**Product**
A small wheeled teaching robot with an FPGA controller and a webcam that the operator aims over Wi-Fi.

**Who needs it and why**
University classes in digital design. Students program the controller, then drive the robot by its camera picture.

**Volume**
200 a year.

**Use**
- Dry indoor floors: hard flooring, thin carpet, door sills up to 6.4 mm (1/4 in) crossed at any angle.
- 0.5 m/s on a level hard floor at nominal battery voltage.
- Turns round on the spot in a 600 mm aisle.
- Runs a 1.2 hour class at 12 W average draw.
- One switch cuts all battery power.

**Camera**
- Aimed without turning the robot: 160° side to side, 60° up, 15° down.
- Lens at least 180 mm above the floor when looking level.

**Size and mass**
- Parked with the camera ahead and the antenna up, it fits a locker space 400 mm long, 250 mm wide and 300 mm high.
- At most 1.2 kg, ready to run.

**Must work with**
- The labs' chargers for 7.4 V packs.
- Our accessories, which bolt to M3 holes at 12.7 mm pitch.
- Pmod modules: 2 × 6 pins at 2.54 mm, sockets 22.86 mm apart. Six sockets, at least two left open for student modules.
- Network cable, HDMI screen, memory card and USB.
- The classes' USB webcam: about 60 g, on a clip with a flat foot 40 mm wide and no screw holes.

**Making it**
- We are an educational electronics maker with a small sheet-metal and turning shop.
- Moulds have two plates and no slides.
- Technicians and classes assemble and repair it by hand with ordinary screwdrivers and keys.

---

**What the sill and the aisle ask**

I start with the floor. A robot of 1.1 kg weighs 10.8 N, and three loads matter: steady driving, a 6.4 mm sill, and a jammed wheel. Turning on the spot rules out a steered axle. Four driven wheels would do it, but the extra motors and wheels add about 210 g and scrub sideways in every turn. I take two driven wheels and one support behind.

An axle in the middle would shrink the turning circle, but it needs a support at each end, and an uneven floor can then lift the drive wheels. With the axle near the nose the robot stands on three points. I expect about two thirds of the weight, 7.2 N, on the wheels and 3.6 N on the support.

A small castor is the usual support. One of 25 mm meets a 6.4 mm edge so steeply that it needs 3.6 × tan 61° = 6.5 N to climb. A larger one swings the tail whenever the drive reverses. A plain acetal button with a 30° cone needs 3.6 × tan(30° + 17°) = 3.9 N at a friction of 0.3, and works the same from every side. Its cone is 8.1 mm high. The price is about 1 N of steady drag.

**Wheels and motors**

A 72 mm tyre at 150 rpm runs at π × 0.072 × 2.5 = 0.57 m/s; a 60 mm tyre would give only 0.47. Drag and rolling need about 1.2 N, or 0.022 N m at each wheel. At the sill the wheels need more: 7.2 N × 20.5 mm plus 1 N × 29.6 mm is 0.18 N m, so 0.09 N m each. A 22 mm gearmotor of 53:1 gives 0.12 N m rated and 0.45 N m at its 2 A limit. The wheel sits 15 mm out from the gearhead, so its 3.6 N bends the 4 mm shaft to about 9 MPa, and it needs no bearing of its own if the gearhead's permitted side load, still to be looked up, covers that.

Both motors bolt into one bent mount of 2 mm aluminium, so a single piece sets both axles in line. Above them I need the mount's web, its M4 lock nuts and the screw ends. That puts the deck's underside at 55.5 mm.

At 400 wheels a year a simple ABS mould is worth having. A set screw in plastic would strip, so the wheel is moulded round a turned steel hub. Without slides I can't mould a key hole through the rim, so the set screw lies just beside it and is tightened before the silicone tyre goes on.

**A deck full of holes**

The accessories want 12.7 mm pitch, and I use the same grid for most of my own boards and brackets. The deck is 150 × 250 mm, between the tyres and long enough for the controller, the servos' converter and the USB hub; the radio overhangs the rear edge. A moulded deck would need a large tool for 200 pieces. Laser-cut 5052 sheet takes over 200 holes in its stride, and powder coating finishes it.

It is 2 mm thick because countersunk M3 heads are 1.9 mm deep. I need those heads where the hub lies on the deck and where the pan servo hangs 2 mm above it. Sag isn't critical: 5 N in the middle of the 190 mm span gives under 0.2 mm.

**Aiming the webcam**

Two standard hobby servos turn the camera, since each has its own position loop and gives half a turn. The moving camera and its arm weigh about 75 g. Laid out level at 80 mm from the tilt axis they need at most 0.075 × 9.81 × 0.08 = 0.06 N m, against 0.12 rated.

The pan servo hangs in a Z-shaped bracket. Its horn carries a cradle, the tilt servo lies on its side in that, and a bent arm holds the webcam's foot with two cable ties, as the foot has no holes. All three are laser-cut and bent from the deck's 2 mm alloy. At this number, moulds for them make no sense.

**One battery, one switch**

A two-cell 2,800 mAh pack holds 7.4 × 2.8 = 20.7 Wh, which is 1.73 h at 12 W. Worn to 80% it still gives 1.38 h, where a 2,200 mAh pack would start at 1.36 h and be down to 1.09. The pack is 22 mm thick and hangs under the deck in two straps, with a 7.5 A fuse beside it to protect 10 A plugs. The main switch under the nose cuts every battery rail.

From there, one 5 V converter feeds the controller and its USB, and a separate potted one feeds the servos, so that a stalled servo can't reset the controller. Two bridge boards drive the motors at 80% duty, which makes about 6 V, and limit each to 2 A.

The controller is 122 × 84 mm, sized by the sockets round its edges, and its holes stand nine by six grid pitches apart. It has one USB host socket for webcam and radio, hence the hub. The servo board and the bridges' cable take two of the six Pmod sockets.

The webcam's lead is tied under the cradle, with a loop before the tie for tilt and one after it for pan. Its spare length is coiled round the pan servo. Battery, feed, drive, signal and motor plugs are keyed.

**Putting it together**

Motor mount and gearmotors go on first, then wheels, set screws and tyres. The drag post, switch, bridge boards and battery follow underneath, with the spacers on both faces of the deck. On top come the pan bracket with its servo, the controller and regulator, the servo board, hub and radio, then the cradle, arm and webcam. Plugs and lead ties come last. Spacers are tapped and stay on the deck when a board comes off. The drag button unscrews by hand when worn.

**Check against the brief**

- Locker space: met. About 315 mm long, 200 wide including the USB lead that bulges on the right, and 237 high.
- Mass: about 1.04 to 1.14 kg, added up from the parts; met on paper, to be weighed.
- Speed: met on paper at nominal voltage, about 0.54 m/s after 5% droop. That is only 8% over, and a gearmotor can run slower than its label, so I have to measure it and raise the duty above 80% if it falls short. At fixed duty it falls below 0.5 as the pack empties.
- Aisle: met. The tail sweeps a circle of about 530 mm.
- Sill: missed so far. Torque and cone are enough, but from a standstill with both wheels square to the sill, the tyres need a grip of about 0.95; a run-up helps. Smooth rubber seldom grips that well, so the tyre needs cross ribs that catch the edge, their depth to be found in a test. Drag on thin carpet is to be tested too.
- Class of 1.2 hours: met. It takes 14.4 Wh, which is 70% of a new pack's charge and 87% of what the pack holds when worn to 80%.
- Switch: met, it lies between the battery plug and both converters and bridges.
- Chargers: missed until the labs name their plug. The voltage fits, but the pack's lead ends in a JST VH plug, so a lab charger may need an adapter lead. A keyed one must then come with the robot. The pack has only its two power wires, so if the chargers balance the cells, it needs a balance lead as well. Every charge pulls the battery plug, so the tie round its sleeve is a releasable one that opens by hand; a plain one would have to be cut each time.
- Aim: met, 180° across, 100° up and 22° down with the neck set level. Forward tilt ends where the webcam's foot nears the servo.
- Lens height: met, about 200 mm.
- Accessories: met, the deck has their grid, but the boards cover most of it. The holes left free are mainly two rows ahead of the controller and the outer columns.
- Pmod sockets: met. Four of the six are free, and the left and right ones take modules plugged straight in. The left one has full room. At the right one the hub's USB plug begins 11.5 mm from the socket's middle, which leaves a module 20 mm wide 11.5 − 10 = 1.5 mm; with the USB socket 2 mm further forward the two would touch. The switch's wires are tied down to the deck there, below both the module and the micro USB socket beside it. The two free ones at the rear have 22 mm before the servo converter and wires across them, so they suit a cable better than a module.
- Network, HDMI, card, USB and webcam: met, but the tilt servo's lead hangs in front of the network socket, so it has to be nudged aside. I also fitted VGA, but the pan mount stands less than 20 mm in front of it, so an ordinary plug won't go in. Nor will an ordinary USB plug in the hub's free port: it has 6.5 mm to the radio's side, and half of a 15 mm plug needs 7.5. Another USB device there needs a narrower radio.
- Hand assembly and two-plate moulds: met. Cross-head and flat screwdrivers, 1.5 and 2 mm hex keys and 5.5 and 7 mm spanners fit every screw and nut; the wheel's mould parts in its middle plane, and the soft tyre stretches off its core.

Other weak spots remain open, and their remedies aren't in the model yet. A 10 N push at the lens puts 0.8 N m on the tilt servo, over twice its 0.34 N m stall, so its gears are at risk. The arm needs a clutch that slips between 0.06 and 0.34 N m. Tipped back and panned, the camera swings well outside the left tyre, so the controller must bring it in before driving. The wiring is exposed and needs side guards, and the servo and Pmod plugs aren't keyed, so they and their sockets need pin 1 marks.

The model that follows has neither the tyres' ribs nor an adapter or balance lead. Next:

1. Try ribbed tyres on a sill. Release waits for this.
2. Ask the labs which plug their chargers take and whether they balance the cells, before release too, as the adapter lead and the choice of pack depend on it.

design.py (build123d, millimetres) builds the pieces and their assembly, and ends with product, the parts list, where each made piece names the folder of its shop programs. Its other words: bodies: what moves as one, the first standing still; joins: how the copies of a body hold; joints: a tree, each at 0 in the pose drawn; holds_by: the pair that keeps a setting, or hand, or load; rolls: how it runs on the floor; cables: drawn only; order: each copy with the way it comes from, and how far; show: about six seconds of the product at work; along: threaded on before the wire is fixed; yearly: how many are made in a year; spec: the ratings, loads, sizes and flows of such a product; turn: leaves its place by turning; drives: what moves each axis; tools: tool points with their payload. Part 1 of 3:

FILE: design.py
"""The a two-wheeled teaching robot with an FPGA controller and a webcam on a pan and tilt mount."""

import math

from build123d import *


# Origin on the floor under the middle of the axle; the nose points to -y.

# Fasteners
M2_HOLE, M3_HOLE, M4_HOLE = 2.4, 3.4, 4.5
PAN_HEAD = {2: (4.0, 1.6), 3: (5.6, 2.4), 4: (8.0, 3.1)}  # ISO 7045: across, high
NUT = {3: (5.5, 2.4, 5.2, 4), 4: (7.0, 3.2, 6.6, 5)}  # ISO 10511: across flats, hexagon high, collar across, high
SINK_D = 6.72  # ISO 10642 M3

# Sheet brackets
SHEET_T, BEND_R = 2, 2
PILOT_PLAY = 0.4

# Deck
GRID = 12.7
COLUMNS = [(i - 5.5) * GRID for i in range(12)]
ROWS = [(j - 1.5) * GRID for j in range(19)]
DECK_W, DECK_T, DECK_TOP = 150, 2, 57.5
DECK_UNDER = DECK_TOP - DECK_T
DECK_REAR, SHOULDER_Y, SHOULDER_R, NOSE_DEPTH = 215.5, -12, 26, 22.5
GRID_FIRST_ROW = 2  # the rows ahead of it are cut short by the nose and the slot
WINDOW = [(40.5, 1.5), (40.5, -2.5), (33, -11.5)]  # right half of the slot over the motor mount

# Wheels and their drives
TYRE_D, TYRE_W, TYRE_LIP_D, TYRE_RING_D = 72, 11.5, 58, 62
AXLE_Z, TRACK = TYRE_D / 2, 175
RIM_D, RIM_W, RIM_WALL, WEB_T, TYRE_STRETCH = 66.4, 6, 3, 3, 1.6
BOSS_D, BOSS_TOP, WHEEL_DRAFT = 12, 4, 1
COLLAR_D, COLLAR_L, SEAT_D, GROOVE_D, GROOVE_W, HUB_EDGE = 11, 6, 7, 6, 1.5, 0.3  # the steel hub
COLLAR_END, SET_SCREW_L = -WEB_T / 2 - COLLAR_L, 4
SET_SCREW_Z = -RIM_W / 2 - 1.8  # screw and key pass beside the rim, at whatever angle the hub was moulded in
KIDNEY_R, KIDNEY_W, KIDNEY_ARC, WHEEL_TURN = 19, 8, 50, 72
SHAFT_D, SHAFT_PLAY, SHAFT_FLAT, SHAFT_L, FLAT_L = 4, 0.02, 3.5, 19, 12
MOTOR_D, GEARHEAD_L, CAN_L, ENCODER_L = 22, 17, 32, 11
MOTOR_BOSS_D, MOTOR_PCD, MOTOR_SCREW_ANGLES = 12, 19, (90, 210, 330)
MOUNT_W, MOUNT_DEPTH, MOUNT_CORNER = 149, 25.4, 3
MOUNT_DROP = DECK_UNDER - AXLE_Z
MOUNT_SCREWS = [(COLUMNS[1], ROWS[1]), (COLUMNS[10], ROWS[1])]
MOTOR_FACE = MOUNT_W / 2 - SHEET_T

# Drag button and its post
POST_AT = (0, 190.5)
BUTTON_D, BUTTON_H, BUTTON_THREAD_L, BUTTON_DRILL_L = 32, 22, 16.5, 18
BUTTON_SOLE_D, BUTTON_RAMP, BUTTON_BLEND = 4, 30, 4
BUTTON_RISE = (BUTTON_D - BUTTON_SOLE_D) / 2 * math.tan(math.radians(BUTTON_RAMP))  # higher than a 6.4 mm door sill
POST_D, POST_L, POST_EDGE = 12, DECK_UNDER - BUTTON_H, 0.5
STUD_D, STUD_PITCH, STUD_L, STUD_LEAD, RELIEF_D, RELIEF_L = 6, 1, 15, 0.7, 4.6, 2
POST_THREAD_L, POST_DRILL_L = 10.5, 13

# Battery, fuse and main switch
BATTERY, BATTERY_Y = (104, 34, 22), 5.5 * GRID
STRAP_W, STRAP_T, STRAP_XS = 12, 1.5, (-2 * GRID, 2 * GRID)
STRAP_SLOT, STRAP_SPAN = (13, 2.6), 3 * GRID
FUSE_AT, FUSE_HOLDER, FUSE_AXIS, FUSE_NECK, FUSE_BYPASS = (COLUMNS[10], 7.5 * GRID), (12, 23, 11), 4, 16, -4
SWITCH_AT, SWITCH_PITCH, SWITCH_EAR, SWITCH_PIVOT, SWITCH_THROW = (COLUMNS[3], ROWS[0]), 2 * GRID, 1.5, 12, 14
TAB, TAB_AT, TAB_PLUG_L = (6.5, 2.8, 0.8), [(8, y, -7.5) for y in (-4.7, 4.7)], 13  # DIN 46244 tabs 2.8 x 0.8
SWITCH_HOLES = [(SWITCH_AT[0] + side * SWITCH_PITCH / 2, SWITCH_AT[1]) for side in (-1, 1)]
SUNK_HOLES = [POST_AT, *SWITCH_HOLES]  # under the hub and the pan servo

# Boards
PCB_T, PCB_HOLE, PCB_CORNER, PIN, PIN_PITCH = 1.6, 3.2, 1, 0.64, 2.54
XH_PITCH, VH_PITCH, VH_POST, VH_AXIS, VH_LEGS = 2.5, 3.96, 1.14, 4.2, 14  # JST XH and VH plugs
CONTACT_GRIP = 0.04  # a socket's contacts close this far on its plug
SPACER_D, SPACER_L, SPACER_EDGE = 6, 8, 0.3
PCB_UNDER = DECK_TOP + SPACER_L
CONTROLLER, CONTROLLER_AT = (122, 84), (0, 6.5 * GRID)
CONTROLLER_HOLES = [(i * 4.5 * GRID, j * 3 * GRID) for j in (-1, 1) for i in (-1, 1)]
BRIDGE, BRIDGE_HOLES = (47, 44), [(-1.5 * GRID, 0), (1.5 * GRID, 0)]
BRIDGE_ATS = [(-2 * GRID, ROWS[11]), (2 * GRID, ROWS[11])]
REGULATOR, REGULATOR_AT, REGULATOR_HOLES = (24, 46), (56, 148.5), [(7.5, -18.5), (7.5, 18.5)]
SERVO_BOARD = (23, 22)

# Where the sockets and switches stand on their boards: x, y and turn; unturned, a mouth faces -y
PMOD_PITCH, PMOD_DEPTH = 22.86, 8.5
PMODS = [((i - 1.5) * PMOD_PITCH, CONTROLLER[1] / 2, 180) for i in range(4)] + [(CONTROLLER[0] / 2 + 1, 6.5, 90), (-CONTROLLER[0] / 2 - 1, 22, -90)]
VGA, HDMI, RJ45, POWER_JACK = (-31.5, -42, 0), (10, -43.5, 0), (28.5, -41.5, 0), (43, -41.5, 0)
USB_HOST, USB_MICRO, CARD_SLOT = (62, 25.5, 90), (61.5, -10, 90), (-60, 6.5, -90)
AUDIO_JACKS = [(-61, y, -90) for y in (-26, -14.5, -3)]
SLIDE_SWITCHES = [(18 + 7 * i, 21, 0) for i in range(4)] + [(56.5, -25, 0)]
PUSH_BUTTONS = [(-40.5 + 10 * i, 17.5, 0) for i in range(4)] + [(-32, -3, 0), (23, 0.5, 0), (33, 0.5, 0)]
RESET_BUTTON, FEED_SOCKET, SOURCE_HEADER = (-22, -1, 0), (-47, 35.5, 0), (45, -17.8, 0)
BOOT_HEADER = (-43.5, -5.5, 0)
BRIDGE_MOTOR, BRIDGE_SIGNAL, BRIDGE_DRIVE = (0, -17.8, 0), (-10, 18.2, 0), (-12.5, -17.8, 180)
REGULATOR_TERMINALS, BATTERY_SOCKET, SWITCH_PADS = [(-5, -17, 0), (-5, 17, 180)], (7.5, 1, 180), (1, -4, 90)
DRIVE_PADS, WIRE_PAD_PITCH = [(7.7, 9.4, 180), (7.7, 12.8, 180)], 4.6  # the bridges' leads leave the underside
SERVO_BOARD_AT, TALL_SPACER_L = (PMODS[2][0], CONTROLLER_AT[1] + CONTROLLER[1] / 2 + 2.5 + SERVO_BOARD[1] / 2), SPACER_L + PIN_PITCH
SERVO_BOARD_HOLES = [(2, -4)]
SERVO_PLUG_PINS, SERVO_HEADERS, SERVO_TERMINAL = (0, -SERVO_BOARD[1] / 2, 0), [(-8, 0, 0), (-4, 0, 0)], (4.4, 4.5, 180)

# Hub, radio and servo regulator
HUB, HUB_AT, HUB_YAW, HUB_CORNER, HUB_TRIM = (78, 40, 12.5), (-17, 187), 8, 10, 2
USB_A = (12, 4.5, 12)  # USB type A plug: wide, high, long
RADIO, RADIO_X, ANTENNA_X, KNUCKLE_Y, ANTENNA_LEAN = (25, 35, 8), 17, 5, 9, 9.5
HUB_PORTS = [RADIO_X, -2, -21]  # along its rear edge
HUB_LAMP = (19.5, -1)
BEC, BEC_AT = (51, 18, HUB[2]), (8, -29.2)
TIE_W, TIE_T = 2.5, 1
COIL_TIES, COIL_TIE_Y, LEAD_TIE_AT = [(-25, 180), (23, 0)], -6, (-4, 129.5, 71)  # x and turn on the pan bracket
BATTERY_TIES, PLUG_TIE_AT, PLUG_TIE_LEAN = [(4 * GRID, ROWS[13]), (2 * GRID, ROWS[18])], (5 * GRID, ROWS[15] + 0.1), 15

# Standard hobby servo: origin on the output's axis under the flange
SERVO_L, SERVO_W, SERVO_BELOW, SERVO_ABOVE, SERVO_OFFSET = 40, 20, 28, 6, 11
FLANGE_L, FLANGE_T = 54, 2.5
SERVO_HOLES, FLANGE_HOLE = [(x, y - SERVO_OFFSET) for y in (-24, 24) for x in (-5, 5)], 4.2  # 48 x 10 standard pattern
HORN_D, HORN_T, HORN_TOP, HORN_PILOT, HORN_PCD = 20, 3, 15, 6, 14  # standard disc horn
SERVO_PLAY = 0.5

# Pan bracket
PAN_AT, PAN_YAW = (-33, -13), 23
PAN_H, PAN_W, PAN_FRONT, PAN_CORNER = 30, 32, -39.5, 2
PAN_BACK, PAN_TOE = 23, 44.5
PAN_SCREWS = [(COLUMNS[1], ROWS[3]), (COLUMNS[2], ROWS[3])]
PAN_FOOT_HOLES = [tuple(Vector(x - PAN_AT[0], y - PAN_AT[1]).rotate(Axis.Z, -PAN_YAW))[:2] for x, y in PAN_SCREWS]

# Cradle: origin on the pan axis, on the horn
CRADLE_LEFT, CRADLE_RIGHT, CRADLE_MID, CRADLE_L, CRADLE_CORNER = -24.5, 15.5, 20, 60, 2
CRADLE_LIP_H, CRADLE_TAB_H, CRADLE_EDGE = 12, 27, 11
CRADLE_SLOTS, SLOT_W, SLOT_FROM = [CRADLE_MID + y for y in (-20, -6.7, 0, 6.7, 20)], 3.6, -16.2
TILT_Y, TILT_H = CRADLE_MID + SERVO_OFFSET, 17
CRADLE_TIE_AT = (-8, sum(CRADLE_SLOTS[2:4]) / 2)

# Camera arm: origin on the tilt axis, on the horn
ARM_W, ARM_BELOW, ARM_KNEE, ARM_BLADE, ARM_LEAN, ARM_CORNER = 40, 11, 10, 28, 19, 3
TIE_Y, TIE_Z, TIE_SLOT = 15.3, 2.5, (4.6, 2)
CAMERA_TIE_W, CAMERA_TIE_T = 4, 1

# Webcam
FOOT_W, FOOT_T, FOOT_REACH, FOOT_TOE = 40, 5, 36, 1
CLIP_W, KNUCKLE_D, KNUCKLE_W, CLIP_PIN = 45, 11.6, 26, 4
BALL_AT, BALL_D, NECK_D = (22, 0, 12.3), 10, 6
HEAD, HEAD_AT, HEAD_CORNER, HEAD_WALL = (61, 24, 25), (3.5, -1, 25.5), 10, 1.5
HEAD_YAW, HEAD_PITCH, HEAD_ROLL = -14, 8, 2
SEAM, HEAD_SEAM_Y, CLIP_SEAM_X = 0.4, -6, 43
FACE, FACE_X, FACE_CORNER, FACE_PROUD = (52, 20), -3, 7.5, 0.5
LENS_X, LENS_D, SHUTTER_X = -7.5, 17.5, 16
LARGE_EYE, SMALL_EYE = (20, 12, 0.5), (12, -24.5, -0.5)  # across, x, z

FROM_FLOOR, FROM_END = (Align.CENTER, Align.CENTER, Align.MIN), (Align.MIN, Align.CENTER, Align.CENTER)


def block(x0, x1, y0, y1, z0, z1, mode=Mode.ADD):
    """A box between its faces."""
    with Locations(((x0 + x1) / 2, (y0 + y1) / 2, (z0 + z1) / 2)):
        Box(abs(x1 - x0), abs(y1 - y0), abs(z1 - z0), mode=mode)


def rod(d, start, end, mode=Mode.ADD):
    """A cylinder between the middles of its ends."""
    way = Vector(end) - Vector(start)
    with Locations(Plane(origin=start, z_dir=way)):
        Cylinder(d / 2, way.length, align=FROM_FLOOR, mode=mode)


def bent_strip(plane, *middle_line):
    """The section of a bent sheet, from the corners of its middle line."""
    with BuildSketch(plane) as section:
        with BuildLine():
            FilletPolyline(*middle_line, radius=BEND_R + SHEET_T / 2)
        trace(line_width=SHEET_T)
    return section.sketch


def band(inside, thickness):
    """The section of a strap or tie that is drawn tight round these corners, in the XZ plane."""
    with BuildSketch(Plane.XZ) as loop:
        Polygon(*inside, align=None)
        offset(amount=thickness)
        Polygon(*inside, align=None, mode=Mode.SUBTRACT)
    return loop.sketch


def circle(diameter, angles):
    return [(diameter / 2 * math.cos(math.radians(a)), diameter / 2 * math.sin(math.radians(a))) for a in angles]


def pin_row(count):
    return [(i - (count - 1) / 2) * PIN_PITCH for i in range(count)]


# ---------------------------------------------------------------- chassis

def deck_plan():
    """The outline with every opening but the full rows of the grid."""
    half = DECK_W / 2
    with BuildSketch() as plan:
        with BuildLine():
            SagittaArc((half, SHOULDER_Y), (-half, SHOULDER_Y), NOSE_DEPTH)
            Polyline((half, SHOULDER_Y), (half, DECK_REAR), (-half, DECK_REAR), (-half, SHOULDER_Y))
        make_face()
        fillet(vertices().group_by(Axis.Y)[0], SHOULDER_R)
        fillet(vertices().group_by(Axis.Y)[-1], 1.5)
        Polygon(*[(-x, y) for x, y in WINDOW], *WINDOW[::-1], align=None, mode=Mode.SUBTRACT)
        with Locations(*[(x, ROWS[0]) for x in COLUMNS[2:-2]], (COLUMNS[2], ROWS[1]), (COLUMNS[-3], ROWS[1])):
            Circle(M3_HOLE / 2, mode=Mode.SUBTRACT)
        with Locations(*MOUNT_SCREWS):
            Circle(M4_HOLE / 2, mode=Mode.SUBTRACT)
        with Locations(POST_AT, Vector(SERVO_BOARD_AT) + SERVO_BOARD_HOLES[0], *[Vector(REGULATOR_AT) + hole for hole in REGULATOR_HOLES]):
            Circle(M3_HOLE / 2, mode=Mode.SUBTRACT)
        with Locations(*[(x, BATTERY_Y) for x in STRAP_XS]), GridLocations(0, STRAP_SPAN, 1, 2):
            Rectangle(*STRAP_SLOT, mode=Mode.SUBTRACT)
    return plan.sketch


def make_deck():
    with BuildPart() as deck:
        extrude(deck_plan(), DECK_T, dir=(0, 0, 1))
        with Locations(*[(x, y, DECK_T) for x in COLUMNS for y in ROWS[GRID_FIRST_ROW:]]):
            Hole(M3_HOLE / 2, DECK_T)
        with Locations(*[(x, y, DECK_T) for x, y in SUNK_HOLES]):
            CounterSinkHole(M3_HOLE / 2, SINK_D / 2, counter_sink_angle=90)
    return deck.part


def make_motor_mount():
    side, low = MOUNT_W / 2 - SHEET_T / 2, -MOUNT_DROP - MOUNT_DEPTH / 2
    with BuildPart() as mount:
        extrude(bent_strip(Plane.XZ, (-side, low), (-side, -SHEET_T / 2), (side, -SHEET_T / 2), (side, low)), MOUNT_DEPTH / 2, both=True)
        fillet(mount.edges().filter_by(Axis.X).group_by(Axis.Z)[0], MOUNT_CORNER)
        with BuildSketch(Plane.YZ):
            with Locations((0, -MOUNT_DROP)):
                Circle((MOTOR_BOSS_D + PILOT_PLAY) / 2)
                with PolarLocations(MOTOR_PCD / 2, 3, MOTOR_SCREW_ANGLES[0]):
                    Circle(M2_HOLE / 2)
        extrude(amount=MOUNT_W, both=True, mode=Mode.SUBTRACT)
        with Locations(*MOUNT_SCREWS):
            Hole(M4_HOLE / 2, SHEET_T)
    return mount.part


HUB_SEAT = [(SEAT_D / 2, -WEB_T / 2), (SEAT_D / 2, 0), (GROOVE_D / 2, 0), (GROOVE_D / 2, GROOVE_W), (SEAT_D / 2, GROOVE_W), (SEAT_D / 2, BOSS_TOP)]


def make_wheel():
    """Moulded over its steel hub and parted in its middle plane; the tyre hides the gate."""
    lean = math.tan(math.radians(WHEEL_DRAFT))
    boss, rim, web, edge = BOSS_D / 2, RIM_D / 2, WEB_T / 2, RIM_W / 2
    half_rim = [(rim - RIM_WALL, web), (rim - RIM_WALL + lean * (edge - web), edge), (rim - lean * edge, edge)]
    with BuildPart() as wheel:
        with BuildSketch(Plane.XZ):
            Polygon(*[(r, -z) for r, z in half_rim], (rim, 0), *half_rim[::-1], (boss + lean * (BOSS_TOP - web), web), (boss, BOSS_TOP), *HUB_SEAT[::-1], align=None)
            fillet(vertices().filter_by(lambda v: v.X > boss and abs(abs(v.Y) - web) < 0.01), 1)
        revolve(axis=Axis.Z)
        with BuildSketch():
            for turn in (0, 180):
                with BuildLine(mode=Mode.PRIVATE) as middle:
                    CenterArc((0, 0), KIDNEY_R, turn - KIDNEY_ARC / 2, KIDNEY_ARC)
                SlotArc(middle.wire(), KIDNEY_W)
        extrude(amount=WEB_T, both=True, mode=Mode.SUBTRACT)
    return wheel.part


def make_wheel_hub():
    """Its knurled and grooved seat lies in the wheel; the reamed bore takes the 4 mm D shaft, and a set screw bears on the flat."""
    with BuildPart() as hub:
        with BuildSketch(Plane.XZ):
            Polygon((SHAFT_D / 2, COLLAR_END), (COLLAR_D / 2, COLLAR_END), (COLLAR_D / 2, -WEB_T / 2), *HUB_SEAT, (SHAFT_D / 2, BOSS_TOP), align=None)
            chamfer(vertices().group_by(Axis.Y)[0], HUB_EDGE)
        revolve(axis=Axis.Z)
        rod(3, (0, 0, SET_SCREW_Z), (COLLAR_D, 0, SET_SCREW_Z), Mode.SUBTRACT)
    return hub.part


def make_tyre():
    """The bore is drawn as moulded, before it is stretched over the rim, and the tread as it runs"""
    with BuildPart() as tyre:
        with BuildSketch(Plane.XZ):
            with Locations(((TYRE_D + TYRE_LIP_D) / 4, 0)):
                Rectangle((TYRE_D - TYRE_LIP_D) / 2, TYRE_W)
            fillet(vertices().group_by(Axis.X)[-1], 1.5)
            fillet(vertices().group_by(Axis.X)[0], 1)
            Rectangle(RIM_D - TYRE_STRETCH, RIM_W, mode=Mode.SUBTRACT)
            with Locations((TYRE_RING_D / 2, 0)), GridLocations(0, TYRE_W + 0.8, 1, 2):  # a ring sets off each lip's bead
                Circle(0.8, mode=Mode.SUBTRACT)
        revolve(axis=Axis.Z)
    return tyre.part


def make_drag_post():
    """Hangs from z = 0; an M6 stud takes the button."""
    r, stud, edge = POST_D / 2, STUD_D / 2, POST_EDGE
    with BuildPart() as post:
        with BuildSketch(Plane.XZ):
            Polygon((0, 0), (0, -POST_L - STUD_L), (stud - STUD_LEAD, -POST_L - STUD_L), (stud, STUD_LEAD - POST_L - STUD_L), (stud, -POST_L - RELIEF_L),
                    (RELIEF_D / 2, -POST_L - RELIEF_L), (RELIEF_D / 2, -POST_L), (r - edge, -POST_L), (r, -POST_L + edge), (r, -edge), (r - edge, 0), align=None)
        revolve(axis=Axis.Z)
        CounterSinkHole(1.25, 1.8, POST_DRILL_L, 90)
        Hole(1.5, POST_THREAD_L)
    return post.part


def make_drag_button():
    """Hangs from z = 0; its flat cone is a ramp for sills and carpet edges from every side."""
    with BuildPart() as button:
        with BuildSketch(Plane.XZ):
            Polygon((0, 0), (0, -BUTTON_H), (BUTTON_SOLE_D / 2, -BUTTON_H), (BUTTON_D / 2, BUTTON_RISE - BUTTON_H), (BUTTON_D / 2, 0), align=None)
            fillet(vertices().group_by(Axis.X)[1], BUTTON_BLEND)
        revolve(axis=Axis.Z)
        chamfer(button.edges().sort_by(Axis.Z)[-1], POST_EDGE)
        CounterSinkHole((STUD_D - STUD_PITCH) / 2, STUD_D / 2 + 0.4, BUTTON_DRILL_L, 90)
        Hole(STUD_D / 2, BUTTON_THREAD_L)
    return button.part


def make_spacer(length=SPACER_L):
    """Tapped M3 through: it stays on the deck when its board comes off."""
    with BuildPart() as spacer:
        Cylinder(SPACER_D / 2, length, align=FROM_FLOOR)
        Hole(1.5)
        chamfer(spacer.edges().filter_by(GeomType.CIRCLE), SPACER_EDGE)
    return spacer.part


def make_tall_spacer():
    return make_spacer(TALL_SPACER_L)


# ---------------------------------------------------------------- pan and tilt mount

def make_pan_bracket():
    """Stands on z = 0, about the pan axis."""
    top, leg, foot = PAN_H - SHEET_T / 2, PAN_BACK - SHEET_T / 2, SHEET_T / 2
    with BuildPart() as bracket:
        extrude(bent_strip(Plane.YZ, (PAN_FRONT, top), (leg, top), (leg, foot), (PAN_TOE, foot)), PAN_W / 2, both=True)
        ends = bracket.edges().filter_by(Axis.Z).group_by(Axis.Y)
        fillet(ends[0] + ends[-1], PAN_CORNER)
        with BuildSketch():
            with Locations((0, -SERVO_OFFSET)):
                Rectangle(SERVO_W + 2 * SERVO_PLAY, SERVO_L + 2 * SERVO_PLAY)
            with Locations(*SERVO_HOLES, *PAN_FOOT_HOLES):
                Circle(M3_HOLE / 2)
        extrude(amount=PAN_H, mode=Mode.SUBTRACT)
    return bracket.part


def make_cradle():
    """A slotted base with a stiffening lip on the left and two tabs for the tilt servo's flange."""
    left, right, base = CRADLE_LEFT + SHEET_T / 2, CRADLE_RIGHT - SHEET_T / 2, SHEET_T / 2
    gap = SERVO_L / 2 + SERVO_PLAY
    with BuildPart() as cradle:
        section = bent_strip(Plane.XZ.offset(-CRADLE_MID), (left, CRADLE_LIP_H), (left, base), (right, base), (right, CRADLE_TAB_H))
        extrude(section, CRADLE_L / 2, both=True)
        block(CRADLE_EDGE, CRADLE_RIGHT, CRADLE_MID - gap, CRADLE_MID + gap, 0, CRADLE_TAB_H, Mode.SUBTRACT)
        fillet(cradle.edges().filter_by(Axis.X).filter_by_position(Axis.Z, CRADLE_LIP_H - 0.1, CRADLE_TAB_H), CRADLE_CORNER)
        with BuildSketch():
            with Locations(*[((SLOT_FROM + HORN_PCD / 2) / 2, y) for y in CRADLE_SLOTS]):
                SlotCenterToCenter(HORN_PCD / 2 - SLOT_FROM, SLOT_W)
            Circle((HORN_PILOT + PILOT_PLAY) / 2)
        extrude(amount=SHEET_T, mode=Mode.SUBTRACT)
        with BuildSketch(Plane.YZ):
            with Locations(*[(TILT_Y + y, TILT_H + x) for x, y in SERVO_HOLES]):
                Circle(M3_HOLE / 2)
        extrude(amount=CRADLE_RIGHT, mode=Mode.SUBTRACT)
    return cradle.part


BLADE = Pos(0, 0, ARM_KNEE) * Rot(0, -ARM_LEAN, 0)  # the face that the webcam's foot lies on, z along it


def make_camera_arm():
    knee = (SHEET_T / 2, ARM_KNEE + SHEET_T / 2 * math.tan(math.radians(ARM_LEAN / 2)))
    tip = (BLADE * Pos(SHEET_T / 2, 0, ARM_BLADE)).position
    with BuildPart() as arm:
        extrude(bent_strip(Plane.XZ, (SHEET_T / 2, -ARM_BELOW), knee, (tip.X, tip.Z)), ARM_W / 2, both=True)
        corners = arm.edges().filter_by(lambda e: abs(e.length - SHEET_T) < 0.01).group_by(Axis.Z)
        fillet(corners[0] + corners[-1], ARM_CORNER)
        with BuildSketch(Plane.YZ):
            Circle((HORN_PILOT + PILOT_PLAY) / 2)
            with GridLocations(HORN_PCD, 0, 2, 1):
                Circle(M3_HOLE / 2)
            with Locations((-TIE_Y, TIE_Z), (TIE_Y, TIE_Z)):
                Rectangle(*TIE_SLOT)
        extrude(amount=SHEET_T, mode=Mode.SUBTRACT)
    return arm.part


# ---------------------------------------------------------------- circuit boards

def bare_board(size, holes, legs=()):
    """legs: the large holes of sockets, as the socket's place and for each hole x, y and its size along x and y."""
    with BuildPart() as board:
        with BuildSketch():
            RectangleRounded(*size, PCB_CORNER)
            for hole in holes:
                with Locations(hole):
                    Circle(PCB_HOLE / 2, mode=Mode.SUBTRACT)
            for (x, y, turn), pattern in legs:
                for u, v, wide, long in pattern:
                    with Locations(Location((x, y), turn) * Pos(u, v)):
                        if wide == long:
                            Circle(wide / 2, mode=Mode.SUBTRACT)
                        else:
                            SlotOverall(max(wide, long), min(wide, long), 90 * (long > wide), mode=Mode.SUBTRACT)
        extrude(amount=PCB_T)
    return board.part


def leg_pair(span, y, wide, long=None):
    return [(x, y, wide, long or wide) for x in (-span / 2, span / 2)]


def make_controller():
    # Legs and pegs of the sockets and switches
    legs = [(VGA, leg_pair(25, 4.94, 3.2)), (RJ45, leg_pair(11.43, 10.9, 3.25) + leg_pair(15.55, 13.95, 1.5)), (USB_HOST, leg_pair(13.14, 10.29, 2.3)),
            (POWER_JACK, [(0, 13.7, 3, 1), (0, 7.7, 3, 1), (4.7, 10.7, 1, 3)]), (HDMI, leg_pair(14.5, 10.53, 0.9, 2.7) + leg_pair(14.5, 4.57, 0.9, 1.7))]
    legs += [(spot, [(0, 3.5, 1.7, 1.7), (0, 10.5, 1.7, 1.7)]) for spot in AUDIO_JACKS]
    legs += [(spot, [(0, -4.1, 1.5, 1.5), (0, 4.1, 1.5, 1.5)]) for spot in SLIDE_SWITCHES]
    return bare_board(CONTROLLER, CONTROLLER_HOLES, legs)


def make_bridge_board():
    return bare_board(BRIDGE, BRIDGE_HOLES)


def make_regulator_board():
    return bare_board(REGULATOR, REGULATOR_HOLES, [(BATTERY_SOCKET, leg_pair(VH_PITCH, VH_LEGS, 1.7))])


def make_servo_board():
    return bare_board(SERVO_BOARD, SERVO_BOARD_HOLES)


# ---------------------------------------------------------------- bought: screws and nuts

def make_screw(d, length):
    """ISO 7045 pan head."""
    across, high = PAN_HEAD[d]
    with BuildPart() as screw:
        Cylinder(across / 2, high, align=FROM_FLOOR)
        fillet(screw.edges().sort_by(Axis.Z)[-1], high / 2)
        rod(d, (0, 0, 0), (0, 0, -length))
        chamfer(screw.edges().sort_by(Axis.Z)[0], 0.12 * d)
        with Locations((0, 0, high)), PolarLocations(0, 2, 0, 180):
            Box(d, 0.22 * d, 1.2 * high, mode=Mode.SUBTRACT)
    return screw.part


def make_set_screw(length):
    """ISO 4026 M3."""
    with BuildPart() as screw:
        rod(3, (0, 0, 0), (0, 0, -length))
        chamfer(screw.edges().sort_by(Axis.Z)[0], 0.36)
        with BuildSketch():
            RegularPolygon(0.75, 6, major_radius=False)
        extrude(amount=-1.5, mode=Mode.SUBTRACT)
    return screw.part


def make_sunk_screw(length):
    """ISO 10642 M3."""
    with BuildPart() as screw:
        with BuildSketch(Plane.XZ):
            Polygon((0, 0), (0, -length), (1.5, -length), (1.5, 1.5 - SINK_D / 2), (SINK_D / 2, 0), align=None)
        revolve(axis=Axis.Z)
        with BuildSketch():
            RegularPolygon(1, 6, major_radius=False)
        extrude(amount=-1.1, mode=Mode.SUBTRACT)
    return screw.part


def make_nut(d):
    """ISO 10511, with a nylon locking ring."""
    flats, hexagon, collar, high = NUT[d]
    with BuildPart() as nut:
        with BuildSketch():
            RegularPolygon(flats / 2, 6, major_radius=False)
        extrude(amount=hexagon)
        Cylinder(collar / 2, high, align=FROM_FLOOR)
        chamfer(nut.edges().sort_by(Axis.Z)[-1], 0.12 * d)
        Hole(d / 2)
    return nut.part


# ---------------------------------------------------------------- bought: drives

def make_gearmotor():
    """Gearhead and motor can; the face is z = 0 and the shaft points to +z."""
    can = -GEARHEAD_L - CAN_L
    with BuildPart() as motor:
        rod(MOTOR_D, (0, 0, 0), (0, 0, can))
        chamfer(motor.edges().filter_by(GeomType.CIRCLE), 0.4)
        for seam in (-3.5, 1 - GEARHEAD_L, -GEARHEAD_L - 1.5):
            with Locations((0, 0, seam)):
                Torus(MOTOR_D / 2, 0.3, mode=Mode.SUBTRACT)
        rod(MOTOR_BOSS_D, (0, 0, 0), (0, 0, 2))
        chamfer(motor.edges().sort_by(Axis.Z)[-1], 0.3)
        rod(SHAFT_D + 0.04, (0, 0, 2), (0, 0, -9), Mode.SUBTRACT)
        rod(9.1, (0, 0, -9), (0, 0, -12.1), Mode.SUBTRACT)
        with PolarLocations(MOTOR_PCD / 2, 3, MOTOR_SCREW_ANGLES[0]):
            Hole(1, 5)
    return motor.part


def make_encoder():
    """The cap over the magnet disc and the two Hall sensors, which are not drawn, with the lead's outlet."""
    can = -GEARHEAD_L - CAN_L
    with BuildPart() as cap:
        rod(MOTOR_D, (0, 0, can), (0, 0, can - ENCODER_L))
        fillet(cap.edges().sort_by(Axis.Z)[0], 1.5)
        rod(MOTOR_D - 3, (0, 0, can), (0, 0, can - ENCODER_L + 1.5), Mode.SUBTRACT)
        rod(9, (0, 0, can), (0, 0, can - ENCODER_L), Mode.SUBTRACT)
    return cap.part


def make_gearmotor_shaft():
    with BuildPart() as shaft:
        rod(SHAFT_D - SHAFT_PLAY, (0, 0, -10), (0, 0, SHAFT_L))
        chamfer(shaft.edges().sort_by(Axis.Z)[-1], 0.3)
        block(SHAFT_FLAT - SHAFT_D / 2, SHAFT_D, -SHAFT_D, SHAFT_D, SHAFT_L - FLAT_L, SHAFT_L, Mode.SUBTRACT)
        rod(9, (0, 0, -9.05), (0, 0, -12.05))
    return shaft.part


def make_servo():
    front, back = -SERVO_OFFSET - SERVO_L / 2, SERVO_L / 2 - SERVO_OFFSET
    with BuildPart() as servo:
        with BuildSketch(Plane.XY.offset(-SERVO_BELOW)):
            with Locations((0, -SERVO_OFFSET)):
                RectangleRounded(SERVO_W, SERVO_L, 1)
        extrude(amount=SERVO_BELOW + SERVO_ABOVE)
        fillet(servo.faces().filter_by(Axis.Z).edges(), 0.7)
        with BuildSketch(Plane.XY.offset(8.5 - SERVO_BELOW), Plane.XY.offset(-2.5)):  # seams of the three case parts
            with Locations((0, -SERVO_OFFSET)):
                Rectangle(SERVO_W + 1, SERVO_L + 1)
                RectangleRounded(SERVO_W - 0.6, SERVO_L - 0.6, 0.7, mode=Mode.SUBTRACT)
        extrude(amount=0.4, mode=Mode.SUBTRACT)
        with BuildSketch():
            with Locations((0, -SERVO_OFFSET)):
                RectangleRounded(SERVO_W - 1, FLANGE_L, 1)
            with Locations(*SERVO_HOLES):
                Circle(FLANGE_HOLE / 2, mode=Mode.SUBTRACT)
        extrude(amount=FLANGE_T)
        with BuildSketch(Plane.YZ):  # gussets between the screws
            Polygon((front - 6, FLANGE_T), (back + 6, FLANGE_T), (back, FLANGE_T + 2), (front, FLANGE_T + 2), align=None)
        extrude(amount=0.7, both=True)
        with BuildSketch(Plane.XY.offset(SERVO_ABOVE)):  # gear housing
            Circle(8.5)
            with Locations((0, -9)):
                Circle(5.5)
        extrude(amount=2.5)
        rod(12, (0, 0, SERVO_ABOVE), (0, 0, 10.5))
        rod(5.9, (0, 0, 10.5), (0, 0, 2), Mode.SUBTRACT)
        rod(14.1, (0, 0, 2), (0, 0, -2.1), Mode.SUBTRACT)
        block(-2.2, 2.2, back - 1.5, back, 3 - SERVO_BELOW, 5 - SERVO_BELOW, Mode.SUBTRACT)  # the lead's outlet
        with Locations((0, -SERVO_OFFSET, -SERVO_BELOW)), GridLocations(SERVO_W - 5.5, SERVO_L - 5.5, 2, 2):  # case screws
            Hole(1.7, 0.8)
    return servo.part


def make_servo_horn():
    """Output gear, spline, horn and the horn's screw as one solid"""
    with BuildPart() as horn:
        rod(14, (0, 0, -2.05), (0, 0, 1.95))
        rod(5.8, (0, 0, 0), (0, 0, HORN_TOP))
        rod(9, (0, 0, 10.7), (0, 0, HORN_TOP))
        rod(HORN_D, (0, 0, HORN_TOP - HORN_T), (0, 0, HORN_TOP))
        rod(HORN_PILOT, (0, 0, HORN_TOP), (0, 0, HORN_TOP + SHEET_T))
        chamfer(horn.edges().sort_by(Axis.Z)[-1], 0.3)
        with Locations((0, 0, HORN_TOP)), PolarLocations(HORN_PCD / 2, 4):
            Hole(1.5, HORN_T)
        with Locations((0, 0, HORN_TOP + SHEET_T)), PolarLocations(0, 2, 0, 180):
            Box(3, 0.7, 2, mode=Mode.SUBTRACT)
    return horn.part


# ---------------------------------------------------------------- bought: webcam and eyes

def make_webcam_foot():
    """Hangs from the clip's hinge, its back on x = 0."""
    with BuildPart() as foot:
        block(-FOOT_T, 0, -FOOT_W / 2, FOOT_W / 2, FOOT_TOE - FOOT_REACH, ARM_BLADE - FOOT_REACH)
        fillet(foot.edges().filter_by(Axis.X).group_by(Axis.Z)[0], 3)
        block(-FOOT_T, 0, -KNUCKLE_W / 2, KNUCKLE_W / 2, -KNUCKLE_D, 0)
        rod(KNUCKLE_D, (0, -KNUCKLE_W / 2, 0), (0, KNUCKLE_W / 2, 0))
        rod(CLIP_PIN, (0, 1 - CLIP_W / 2, 0), (0, CLIP_W / 2 - 1, 0))
    return foot.part


def make_webcam_clip():
    """An arched plate with a lip, about its hinge."""
    with BuildPart() as clip:
        with BuildSketch(Plane.XZ):
            with BuildLine():
                ThreePointArc((-3.4, 4.7), (22, 14.2), (47.5, 6.2))
                ThreePointArc((47.5, 6.2), (49.8, 1), (45.5, -4.3))
                Polyline((45.5, -4.3), (43.5, -4.3), (42.5, 0.4), (0, 0), (-3.4, 4.7))
            make_face()
            Circle(KNUCKLE_D / 2)
        extrude(amount=CLIP_W / 2, both=True)
        fillet(clip.faces().filter_by(Axis.Y).edges().filter_by(GeomType.CIRCLE).filter_by(lambda e: e.radius > 20), 1.2)
        with BuildSketch(Plane.YZ.offset(CLIP_SEAM_X)):  # the seam of the lip
            Rectangle(CLIP_W + 1, 2 * BALL_AT[2])
            Rectangle(CLIP_W - 2 * SEAM, 16.4, mode=Mode.SUBTRACT)
        extrude(amount=SEAM, mode=Mode.SUBTRACT)
        with BuildSketch(Plane.XZ):
            with BuildLine():
                ThreePointArc((6, 7.8), (22, 12), (41, 7.4))
                Polyline((41, 7.4), (41, -1), (6, -1), (6, 7.8))
            make_face()
        extrude(amount=CLIP_W / 2 - 2, both=True, mode=Mode.SUBTRACT)
        rod(KNUCKLE_D + 0.4, (0, -KNUCKLE_W / 2, 0), (0, KNUCKLE_W / 2, 0), Mode.SUBTRACT)
        rod(CLIP_PIN, (0, -CLIP_W / 2, 0), (0, CLIP_W / 2, 0), Mode.SUBTRACT)
        with Locations(BALL_AT):
            with Locations((0, 0, -6.5)):
                Cylinder(7, 9.2, align=FROM_FLOOR)
            Sphere(BALL_D / 2, mode=Mode.SUBTRACT)
    return clip.part


FRONT = Plane.XZ.offset(HEAD[1] / 2)  # the head's front, in the head's own coordinates
FACE_FRONT = FRONT.offset(FACE_PROUD)


def make_webcam_shell():
    """The hollow head about its middle, with neck and ball."""
    wide, deep, high = HEAD
    ball = -Vector(HEAD_AT)
    with BuildPart() as shell:
        for inset, mode in ((0, Mode.ADD), (HEAD_WALL, Mode.SUBTRACT)):
            with BuildPart(mode=mode) as skin:
                with BuildSketch(Plane.XZ):
                    RectangleRounded(wide - 2 * inset, high - 2 * inset, HEAD_CORNER - inset)
                extrude(amount=deep / 2 - inset, both=True)
                fillet(skin.faces().sort_by(Axis.Y)[-1].edges(), 7 - inset)
                fillet(skin.faces().sort_by(Axis.Y)[0].edges(), 3 - inset)
        with BuildSketch(Plane.XZ.offset(-HEAD_SEAM_Y)):  # the seam of the front cap
            Rectangle(wide + 1, high + 1)
            RectangleRounded(wide - 2 * SEAM, high - 2 * SEAM, HEAD_CORNER - SEAM, mode=Mode.SUBTRACT)
        extrude(amount=SEAM, mode=Mode.SUBTRACT)
        with BuildSketch(FRONT):
            with Locations((FACE_X, 0)):
                RectangleRounded(*FACE, FACE_CORNER)
        extrude(amount=-1, mode=Mode.SUBTRACT)
        rod(LENS_D - 3, (LENS_X, -deep / 2, 0), (LENS_X, -deep / 4, 0), Mode.SUBTRACT)
        with BuildSketch(Plane.XY.offset(high / 2)):
            with Locations((SHUTTER_X, 0)):
                SlotOverall(7, 5.5)
        extrude(amount=-HEAD_WALL, mode=Mode.SUBTRACT)
        for x in (-20, 20):  # pillars for the board
            rod(4, (x, 3, 0), (x, deep / 2 - 1, 0))
        rod(NECK_D, ball, (ball.X, ball.Y, 1 - high / 2))
        with Locations(ball):
            Sphere(BALL_D / 2)
        rod(3.6, (0, deep / 4, 0), (0, deep / 2, 0), Mode.SUBTRACT)  # the cable's outlet
    return shell.part


def make_webcam_face():
    with BuildPart() as face:
        with BuildSketch(FACE_FRONT):
            with Locations((FACE_X, 0)):
                RectangleRounded(*FACE, FACE_CORNER)
        extrude(amount=-1 - FACE_PROUD)
        fillet(face.faces().sort_by(Axis.Y)[0].edges(), 0.6)
        with BuildSketch(FACE_FRONT):
            with Locations((LENS_X, 0)):
                Circle((LENS_D - 3) / 2)
            with GridLocations(1.4, 0, 2, 1), Locations((-21.5, 7.5)):  # microphone
                Circle(0.4)
        extrude(amount=-2, mode=Mode.SUBTRACT)
    return face.part


def make_webcam_lens_ring():
    """Focusing ring, barrel and holder; z points out of the face."""
    r, board = LENS_D / 2, -HEAD[1] / 2 - FACE_PROUD - 2
    with BuildPart() as ring:
        with BuildSketch(Plane.XZ):
            Polygon((2.5, board), (r - 1.5, board), (r - 1.5, 0), (r, 0), (r, 3), (r - 1, 4.2), (r - 2.4, 4.2), (r - 2.8, 3.2), (4.6, 3.2),
                    (4.3, 2.2), (3.2, 2.2), (2.5, 1), align=None)
        revolve(axis=Axis.Z)
    return ring.part


def make_webcam_lens():
    with BuildPart() as lens:
        rod(5, (0, 0, -3), (0, 0, 1.4))
        fillet(lens.edges().sort_by(Axis.Z)[-1], 1.2)
    return lens.part


def make_webcam_board():
    """With image sensor, video chip, microphone and switch."""
    with BuildPart() as board:
        with BuildSketch(Plane.XZ.offset(-2)):
            RectangleRounded(52, 18, 6)
        extrude(amount=-1)
        block(LENS_X - 1.7, LENS_X + 1.7, 1, 2, -1.7, 1.7)
        block(3, 10, 1, 2, -3.5, 3.5)
        block(SHUTTER_X - 3, SHUTTER_X + 3, -1.5, 2, 5, 9)
        rod(4, (-21.5, 2, 4), (-21.5, 0, 4))
    return board.part


def make_webcam_button():
    with BuildPart() as button:
        with BuildSketch(Plane.XY.offset(9)):
            with Locations((SHUTTER_X, 0)):
                SlotOverall(7, 5.5)
        extrude(amount=HEAD[2] / 2 - 8)
        fillet(button.faces().sort_by(Axis.Z)[-1].edges(), 0.7)
        with BuildSketch(Plane.XY.offset(HEAD[2] / 2 - HEAD_WALL)):  # a collar keeps it in the shell
            with Locations((SHUTTER_X, 0)):
                SlotOverall(9, 7.5)
        extrude(amount=-0.8)
    return button.part


def make_eye(d):
    """The coloured back of a toy eye, with a low dome."""
    with BuildPart() as eye:
        Cylinder(d / 2, 0.2 * d, align=FROM_FLOOR)
        fillet(eye.edges().sort_by(Axis.Z)[-1], 0.16 * d)
        with Locations((0, -0.18 * d, 0.2 * d)):
            Hole(0.28 * d, 0.1 * d)
    return eye.part


def make_pupil(d):
    with BuildPart() as pupil:
        with Locations((0, -0.18 * d, 0.1 * d)):
            Cylinder(0.28 * d, 0.1 * d, align=FROM_FLOOR)
    return pupil.part


def make_camera_tie(head_at, tail):
    """Through the arm's slot and over the foot's shoulder, in the blade's coordinates; the tail twists through the points given."""
    slot, knee = TIE_Z + TIE_SLOT[1] / 2, ARM_KNEE + SHEET_T * math.tan(math.radians(ARM_LEAN / 2))
    on_arm = [(BLADE.inverse() * Pos(x, 0, z)).position for x, z in ((0, slot), (SHEET_T, slot), (SHEET_T, knee))]
    with BuildPart() as tie:
        inside = [(-FOOT_T, FOOT_TOE), *[(at.X, at.Z) for at in on_arm], (SHEET_T, ARM_BLADE), (-FOOT_T, ARM_BLADE)]
        extrude(band(inside, CAMERA_TIE_T), CAMERA_TIE_W / 2, both=True)
        block(SHEET_T + 0.5, SHEET_T + 5.5, -3, 3, head_at - 2.5, head_at + 2.5)
        for x, z, wide in tail:
            with BuildSketch(Plane.XY.offset(z)):
                with Locations((x, 0)):
                    Rectangle(wide, CAMERA_TIE_T)
        loft(ruled=True)
    return tie.part


# ---------------------------------------------------------------- bought: supply, hub and radio

def make_battery():
    with BuildPart() as battery:
        Box(*BATTERY)
        fillet(battery.edges(), 2)
    return battery.part


def make_strap():
    """Hook-and-loop strap through two slots and round the battery; z = 0 is the deck's underside."""
    slot, side, low = (STRAP_SPAN - STRAP_SLOT[1]) / 2, BATTERY[1] / 2, -BATTERY[2]
    with BuildPart() as strap:
        inside = [(-slot, DECK_T), (-slot, 0), (-side, low + 1.17), (1.17 - side, low), (side - 1.17, low), (side, low + 1.17), (slot, 0), (slot, DECK_T)]
        extrude(band(inside, STRAP_T), STRAP_W / 2, both=True)
    return strap.part


def make_fuse_holder():
    """Moulded on the battery's plus wire, which ends in its two necks; it hangs from z = 0, and its cap opens to the side."""
    wide, long, high = FUSE_HOLDER
    side = wide - 3
    with BuildPart() as holder:
        block(-3, side, -long / 2, long / 2, -high, 0)
        block(side, side + 8, -8, 8, 1.5 - high, -1.5)
        fillet(holder.edges().filter_by(Axis.Z), 0.8)
        rod(4.6, (FUSE_AXIS, -FUSE_NECK, -high / 2), (FUSE_AXIS, FUSE_NECK, -high / 2))
    return holder.part


def make_main_switch():
    """Hangs from z = 0 by two ears."""
    with BuildPart() as switch:
        with BuildSketch():
            SlotCenterToCenter(SWITCH_PITCH, 8)
            with GridLocations(SWITCH_PITCH, 0, 2, 1):
                Circle(M3_HOLE / 2, mode=Mode.SUBTRACT)
        extrude(amount=-SWITCH_EAR)
        block(-8, 8, -5, 5, -9, 0)
        rod(7, (0, 0, -9), (0, 0, -SWITCH_PIVOT - 1.5))
        block(2, 8, -6.3, 6.3, -9, -6)
        with Locations(*TAB_AT):
            Box(*TAB, align=FROM_END)
        with Locations((0, 0, -SWITCH_PIVOT)):
            Sphere(2.5, mode=Mode.SUBTRACT)
    return switch.part


def make_switch_plug():
    """An insulated receptacle on a tab that points along x."""
    with BuildPart() as plug:
        Box(8, 4, 2.6, align=FROM_END)
        fillet(plug.edges().filter_by(Axis.X), 0.5)
        rod(2.5, (8, 0, 0), (TAB_PLUG_L, 0, 0))
        Box(TAB[0] + 0.5, TAB[1], TAB[2] - CONTACT_GRIP, align=FROM_END, mode=Mode.SUBTRACT)
    return plug.part


def make_switch_lever():
    with BuildPart() as lever:
        rod(5.5, (0, 0, -4), (0, 0, -16))
        fillet(lever.edges().sort_by(Axis.Z)[0], 1)
        rod(2.6, (0, 0, 0), (0, 0, -4))
        Sphere(2.5)
    return lever.part


def make_hub():
    with BuildPart() as hub:
        with BuildSketch():
            RectangleRounded(*HUB[:2], HUB_CORNER)
        extrude(amount=HUB[2] - HUB_TRIM)
        fillet(hub.faces().sort_by(Axis.Z)[0].edges(), 1)
        with BuildSketch():
            RectangleRounded(HUB[0] - 2 * HUB_TRIM, HUB[1] - 2 * HUB_TRIM, HUB_CORNER - HUB_TRIM)
        extrude(amount=HUB[2])
        with Locations(*[(x, (HUB[1] - USB_A[2]) / 2, HUB[2] / 2) for x in HUB_PORTS]):
            Box(USB_A[0], USB_A[2], USB_A[1] - CONTACT_GRIP, mode=Mode.SUBTRACT)
        with Locations((*HUB_LAMP, HUB[2])):
            Hole(0.7, 0.8)
    return hub.part


def make_hub_rim():
    with BuildPart() as rim:
        with BuildSketch(Plane.XY.offset(HUB[2] - HUB_TRIM)):
            RectangleRounded(*HUB[:2], HUB_CORNER)
            RectangleRounded(HUB[0] - 2 * HUB_TRIM, HUB[1] - 2 * HUB_TRIM, HUB_CORNER - HUB_TRIM, mode=Mode.SUBTRACT)
        extrude(amount=HUB_TRIM)
        fillet(rim.faces().sort_by(Axis.Z)[-1].outer_wire().edges(), 1)
    return rim.part


def make_servo_regulator():
    """A potted step-down converter with leads at both ends, a strain relief at its inlet and a spare USB outlet."""
    wide, deep, high = BEC
    with BuildPart() as unit:
        with BuildSketch():
            RectangleRounded(wide, deep, 7)
        extrude(amount=high)
        fillet(unit.faces().filter_by(Axis.Z).edges(), 1.2)
        block(-6.5, 6.5, -deep / 2, 2, 2.5, 8, Mode.SUBTRACT)
        block(-5.5, 5.5, 0.5 - deep / 2, 2, 5.5, 7.3)
        start, way = Vector(3 - wide / 2, -2, 5.5), Vector(-0.7, -0.7, 0)
        rod(4.5, start, start + way * 14)
        for k in range(4):
            rod(7 - 0.5 * k, start + way * (3 + 2.6 * k), start + way * (4.8 + 2.6 * k))
    return unit.part


def make_radio():
    """From the hub's port toward +y, with a ridge over the antenna's feed and three vents."""
    wide, long, high = RADIO
    with BuildPart() as radio:
        block(1.2 - wide / 2, wide / 2 - 1.2, 1.2, long - 1.2, -high / 2, high / 2)
        with BuildSketch(Plane.XY.offset(high / 2)):
            Polygon((-9, 1.5), (6, 1.5), (1.5, 8), (ANTENNA_X + 1, long - 1.2), (ANTENNA_X - 6, long - 1.2), (-3.5, 8), align=None)
        extrude(amount=1, taper=30)
        with Locations((7, 18, high / 2)), GridLocations(1.8, 0, 3, 1):
            Box(0.8, 11, 1.2, mode=Mode.SUBTRACT)
    return radio.part


def make_radio_rim():
    """The bright band, with the USB plug and the RP-SMA socket."""
    wide, long, high = RADIO
    with BuildPart() as rim:
        block(-wide / 2, wide / 2, 0, long, -high / 2, high / 2)
        fillet(rim.edges().filter_by(Axis.Z).group_by(Axis.Y)[-1], 1.5)
        block(-USB_A[0] / 2, USB_A[0] / 2, -USB_A[2], 0, -USB_A[1] / 2, USB_A[1] / 2)
        block(1.2 - wide / 2, wide / 2 - 1.2, 1.2, long - 1.2, -high / 2, high / 2, Mode.SUBTRACT)
        rod(6.35, (ANTENNA_X, long, 0), (ANTENNA_X, long + 4, 0))
    return rim.part

def make_antenna_base():
    """About the knuckle, whose pin lies along x."""
    with BuildPart() as base:
        rod(10.5, (0, -KNUCKLE_Y, 0), (0, 0, 0))
        with Locations(Rot(0, 90, 0)):
            Sphere(5.25)
        rod(6.35, (0, -KNUCKLE_Y, 0), (0, 4 - KNUCKLE_Y, 0), Mode.SUBTRACT)
        block(-2, 2, -4, 6, -4, 6, Mode.SUBTRACT)
        rod(2.5, (-3, 0, 0), (3, 0, 0))
    return base.part


ANTENNA = [(4.6, 6), (5.6, 8), (5.5, 30), (4.9, 92), (3.1, 122), (2.6, 165), (2.3, 165.5), (2.6, 166), (2.5, 174), (1.8, 175)]  # radius, height


def make_antenna():
    with BuildPart() as antenna:
        with BuildSketch(Plane.XZ):
            Polygon((0, ANTENNA[0][1]), *ANTENNA, (0, ANTENNA[-1][1]), align=None)
        revolve(axis=Axis.Z)
        block(-2, 2, -4, 4, 0, 7)
        rod(8, (-2, 0, 0), (2, 0, 0))
        rod(2.5, (-2, 0, 0), (2, 0, 0), Mode.SUBTRACT)
    return antenna.part


HUB_PLACE = Pos(*HUB_AT, DECK_TOP) * Rot(0, 0, HUB_YAW)
CROSS_TIE_HOLES = [(COLUMNS[1], ROWS[15]), (COLUMNS[8], ROWS[16])]
LONG_TIE_HOLES = [(COLUMNS[4], ROWS[13]), (COLUMNS[4], ROWS[18])]


def make_hub_tie(holes, top, under, head_at):
    """From the first hole along x to the second: top and under are its corners over and under the deck."""
    span = math.dist(*holes)
    with BuildPart() as tie:
        inside = [(1, -DECK_T), *under, (span - 1, -DECK_T), (span - 1, 0), *top[::-1], (1, 0)]
        extrude(band(inside, TIE_T), TIE_W / 2, both=True)
        block(head_at - 2.3, head_at + 2.3, -2.3, 2.3, HUB[2] + 0.2, HUB[2] + 4)
    return tie.part


def make_lead_tie(inside, head_at, tail_to):
    """Round a bundle of leads that run along y; the head and the tail's end are given as x and z."""
    with BuildPart() as tie:
        extrude(band(inside, TIE_T), TIE_W / 2, both=True)
        with Locations((head_at[0], 0, head_at[1])):
            Box(3.4, 4.2, 3.4)
        with BuildSketch(Plane.XZ):
            with BuildLine():
                Line(head_at, tail_to)
            trace(line_width=TIE_T)
        extrude(amount=TIE_W / 2, both=True)
    return tie.part


def between(holes):
    (x0, y0), (x1, y1) = holes
    return Pos(x0, y0, DECK_TOP) * Rot(0, 0, math.degrees(math.atan2(y1 - y0, x1 - x0)))


# ---------------------------------------------------------------- bought: sockets, switches and plugs
# Each stands on z = 0; a mouth lies at y = 0 and faces -y.

def pmod_pins(y0, y1, mode, rows=(0.5, 1.5)):
    half = (PIN - CONTACT_GRIP * (mode == Mode.SUBTRACT)) / 2
    for x in pin_row(6):
        for z in rows:
            block(x - half, x + half, y0, y1, z * PIN_PITCH - half, z * PIN_PITCH + half, mode)


def make_pmod_socket():
    with BuildPart() as socket:
        block(-7.8, 7.8, 0, PMOD_DEPTH, 0, 2 * PIN_PITCH)
        pmod_pins(0, 6.5, Mode.SUBTRACT)
    return socket.part


def make_pmod_leg(row):
    """From the back of the socket down to the board."""
    y, z, half = PMOD_DEPTH + 1.55 + row * PIN_PITCH, (row + 0.5) * PIN_PITCH, 0.2
    with BuildPart() as leg:
        block(-PIN / 2, PIN / 2, PMOD_DEPTH, y + half, z - half, z + half)
        block(-PIN / 2, PIN / 2, y - half, y + half, 0, z)
    return leg.part


def make_network_socket():
    """RJ45 with magnetics: the shield."""
    with BuildPart() as socket:
        block(-8, 8, 0, 21.3, 0, 13.5)
        block(-7.6, 7.6, 0, 15, 0.4, 13.1, Mode.SUBTRACT)
        with Locations((0, 5.5, 13.5)), GridLocations(6.5, 0, 2, 1), GridLocations(2.2, 0, 2, 1):  # spring fingers
            Box(0.5, 9, 0.8, mode=Mode.SUBTRACT)
    return socket.part


def make_network_insert():
    with BuildPart() as insert:
        block(-7.6, 7.6, 0, 15, 0.4, 13.1)
        block(-5.95, 5.95, 0, 14, 4.5, 11.5, Mode.SUBTRACT)
        block(-3.1, 3.1, 0, 14, 2, 4.5, Mode.SUBTRACT)
    return insert.part


def make_hdmi_socket():
    with BuildPart() as socket:
        with BuildSketch(Plane.XZ):
            Polygon((-7.4, 6.2), (-7.4, 2.4), (-5.2, 0), (5.2, 0), (7.4, 2.4), (7.4, 6.2), align=None)
        extrude(amount=-11)
        with BuildSketch(Plane.XZ):
            Polygon((-7, 5.7), (-7, 2.6), (-5, 1.1), (5, 1.1), (7, 2.6), (7, 5.7), align=None)
            with Locations((0, 3.7)):
                Rectangle(11, 1.3, mode=Mode.SUBTRACT)
        extrude(amount=-8, mode=Mode.SUBTRACT)
        with BuildSketch(Plane.XY.offset(6.2)):  # latch springs
            with Locations((-3.7, 4.5), (3.7, 4.5)):
                Trapezoid(3, 5.5, 84)
                with Locations((0, -0.4)):
                    Trapezoid(1.9, 5.3, 84, mode=Mode.SUBTRACT)
        extrude(amount=-0.5, mode=Mode.SUBTRACT)
    return socket.part


def make_vga_socket():
    with BuildPart() as socket:
        block(-15.4, 15.4, -0.4, 9.5, 0, 12.5)
        with BuildSketch(Plane.XZ.offset(0.4)):
            with Locations((0, 6.25)):
                Trapezoid(16.8, 7.9, 80, rotation=180)
            fillet(vertices(), 2)
            with Locations(*[(2.29 * (i - 2) + 0.57 * (-1) ** j, 6.25 + 1.98 * j) for i in range(5) for j in (-1, 0, 1)]):
                Circle(0.55, mode=Mode.SUBTRACT)
        extrude(amount=6)
        with BuildSketch(Plane.XZ.offset(0.4)):  # jack screws
            with Locations((-12.5, 6.25), (12.5, 6.25)):
                RegularPolygon(2.4, 6, major_radius=False)
                Circle(1.2, mode=Mode.SUBTRACT)
        extrude(amount=4.8)
    return socket.part


def make_power_jack():
    """For a 5.5 x 2.1 barrel plug."""
    with BuildPart() as jack:
        block(-4.5, 4.5, 0, 3.5, 0, 11)
        block(-4.5, 4.5, 0, 14.4, 0, 6.5)
        rod(8, (0, 0, 6.5), (0, 14.4, 6.5))
        rod(6.3, (0, 0, 6.5), (0, 10, 6.5), Mode.SUBTRACT)
        rod(2, (0, 1.5, 6.5), (0, 10, 6.5))
    return jack.part


USB_AXIS = 4.4


def make_usb_socket():
    with BuildPart() as socket:
        block(-7.2, 7.2, 0, 14.5, 0, 7.6)
        with Locations((0, 4.5, USB_AXIS)):
            Box(USB_A[0], 9, USB_A[1] - CONTACT_GRIP, mode=Mode.SUBTRACT)
        with Locations((0, 4.5, 7.6)), GridLocations(6.5, 0, 2, 1), GridLocations(2, 0, 2, 1):  # latch springs
            Box(0.5, 5, 0.8, mode=Mode.SUBTRACT)
    return socket.part


def make_usb_plug(inside):
    """Type A about its axis, this far inside a mouth at y = 0."""
    with BuildPart() as plug:
        block(-7.5, 7.5, -29, 0, -4, 4)
        fillet(plug.edges().filter_by(Axis.Y), 1.5)
        with BuildSketch(Plane.XY.offset(4), Plane.XY.offset(-3.4)):  # finger grips
            with Locations((0, -17)):
                RectangleRounded(10, 16, 2)
        extrude(amount=-0.6, mode=Mode.SUBTRACT)
        block(-USB_A[0] / 2, USB_A[0] / 2, 0, inside, -USB_A[1] / 2, USB_A[1] / 2)
        rod(5.5, (0, -29, 0), (0, -36, 0))
        for k in range(3):
            rod(7.5 - 0.5 * k, (0, -29.8 - 2.2 * k, 0), (0, -31.2 - 2.2 * k, 0))
    return plug.part


def make_micro_usb_socket():
    with BuildPart() as socket:
        block(-3.75, 3.75, 0, 5.5, 0, 2.6)
        fillet(socket.edges().filter_by(Axis.Y), 0.5)
        block(-3.4, 3.4, 0, 4, 0.4, 2.25, Mode.SUBTRACT)
    return socket.part


def make_audio_jack():
    with BuildPart() as jack:
        block(-3, 3, 0, 14.5, 0, 5)
        rod(5, (0, -2.5, 2.5), (0, 0, 2.5))
        rod(3.6, (0, -2.5, 2.5), (0, 13, 2.5), Mode.SUBTRACT)
    return jack.part


def make_card_socket():
    with BuildPart() as socket:
        block(-6, 6, 0, 11.4, 0, 1.5)
        block(-5.5, 5.5, 0, 11, 0.3, 1.1 - CONTACT_GRIP, Mode.SUBTRACT)
    return socket.part


def make_memory_card():
    with BuildPart() as card:
        block(-5.5, 5.5, -4, 11, 0.3, 1.1)
    return card.part


def make_slide_switch():
    with BuildPart() as switch:
        block(-2.9, 2.9, -5.8, 5.8, 1.8, 6.2)
        block(-1.9, 1.9, -0.5, 3.3, 6.2, 9.5)
        block(-1.9, 1.9, -3.5, -0.5, 5.4, 6.2, Mode.SUBTRACT)
    return switch.part


def make_slide_switch_base():
    with BuildPart() as base:
        block(-2.9, 2.9, -6.2, 6.2, 0, 1.8)
    return base.part


def make_push_button():
    with BuildPart() as body:
        block(-2.3, 2.3, -2.3, 2.3, 0, 2)
        with GridLocations(3, 5.6, 2, 2):
            Box(0.8, 1.6, 0.6, align=FROM_FLOOR)
        rod(2.8, (0, 0, 2), (0, 0, 1), Mode.SUBTRACT)
    return body.part


def make_push_cap():
    with BuildPart() as cap:
        rod(2.8, (0, 0, 1), (0, 0, 4))
        fillet(cap.edges().sort_by(Axis.Z)[-1], 0.4)
    return cap.part


def make_header(count):
    """Upright pins in a row along y."""
    with BuildPart() as header:
        Box(PIN_PITCH, count * PIN_PITCH, 2.5, align=FROM_FLOOR)
        with GridLocations(0, PIN_PITCH, 1, count):
            Box(PIN, PIN, 8.5, align=FROM_FLOOR)
    return header.part


def make_header_plug(count, high=14):
    with BuildPart() as plug:
        with Locations((0, 0, 2.5)):
            Box(PIN_PITCH, count * PIN_PITCH, high, align=FROM_FLOOR)
        with GridLocations(0, PIN_PITCH, 1, count):
            Box(PIN - CONTACT_GRIP, PIN - CONTACT_GRIP, 8.5, align=FROM_FLOOR, mode=Mode.SUBTRACT)
    return plug.part
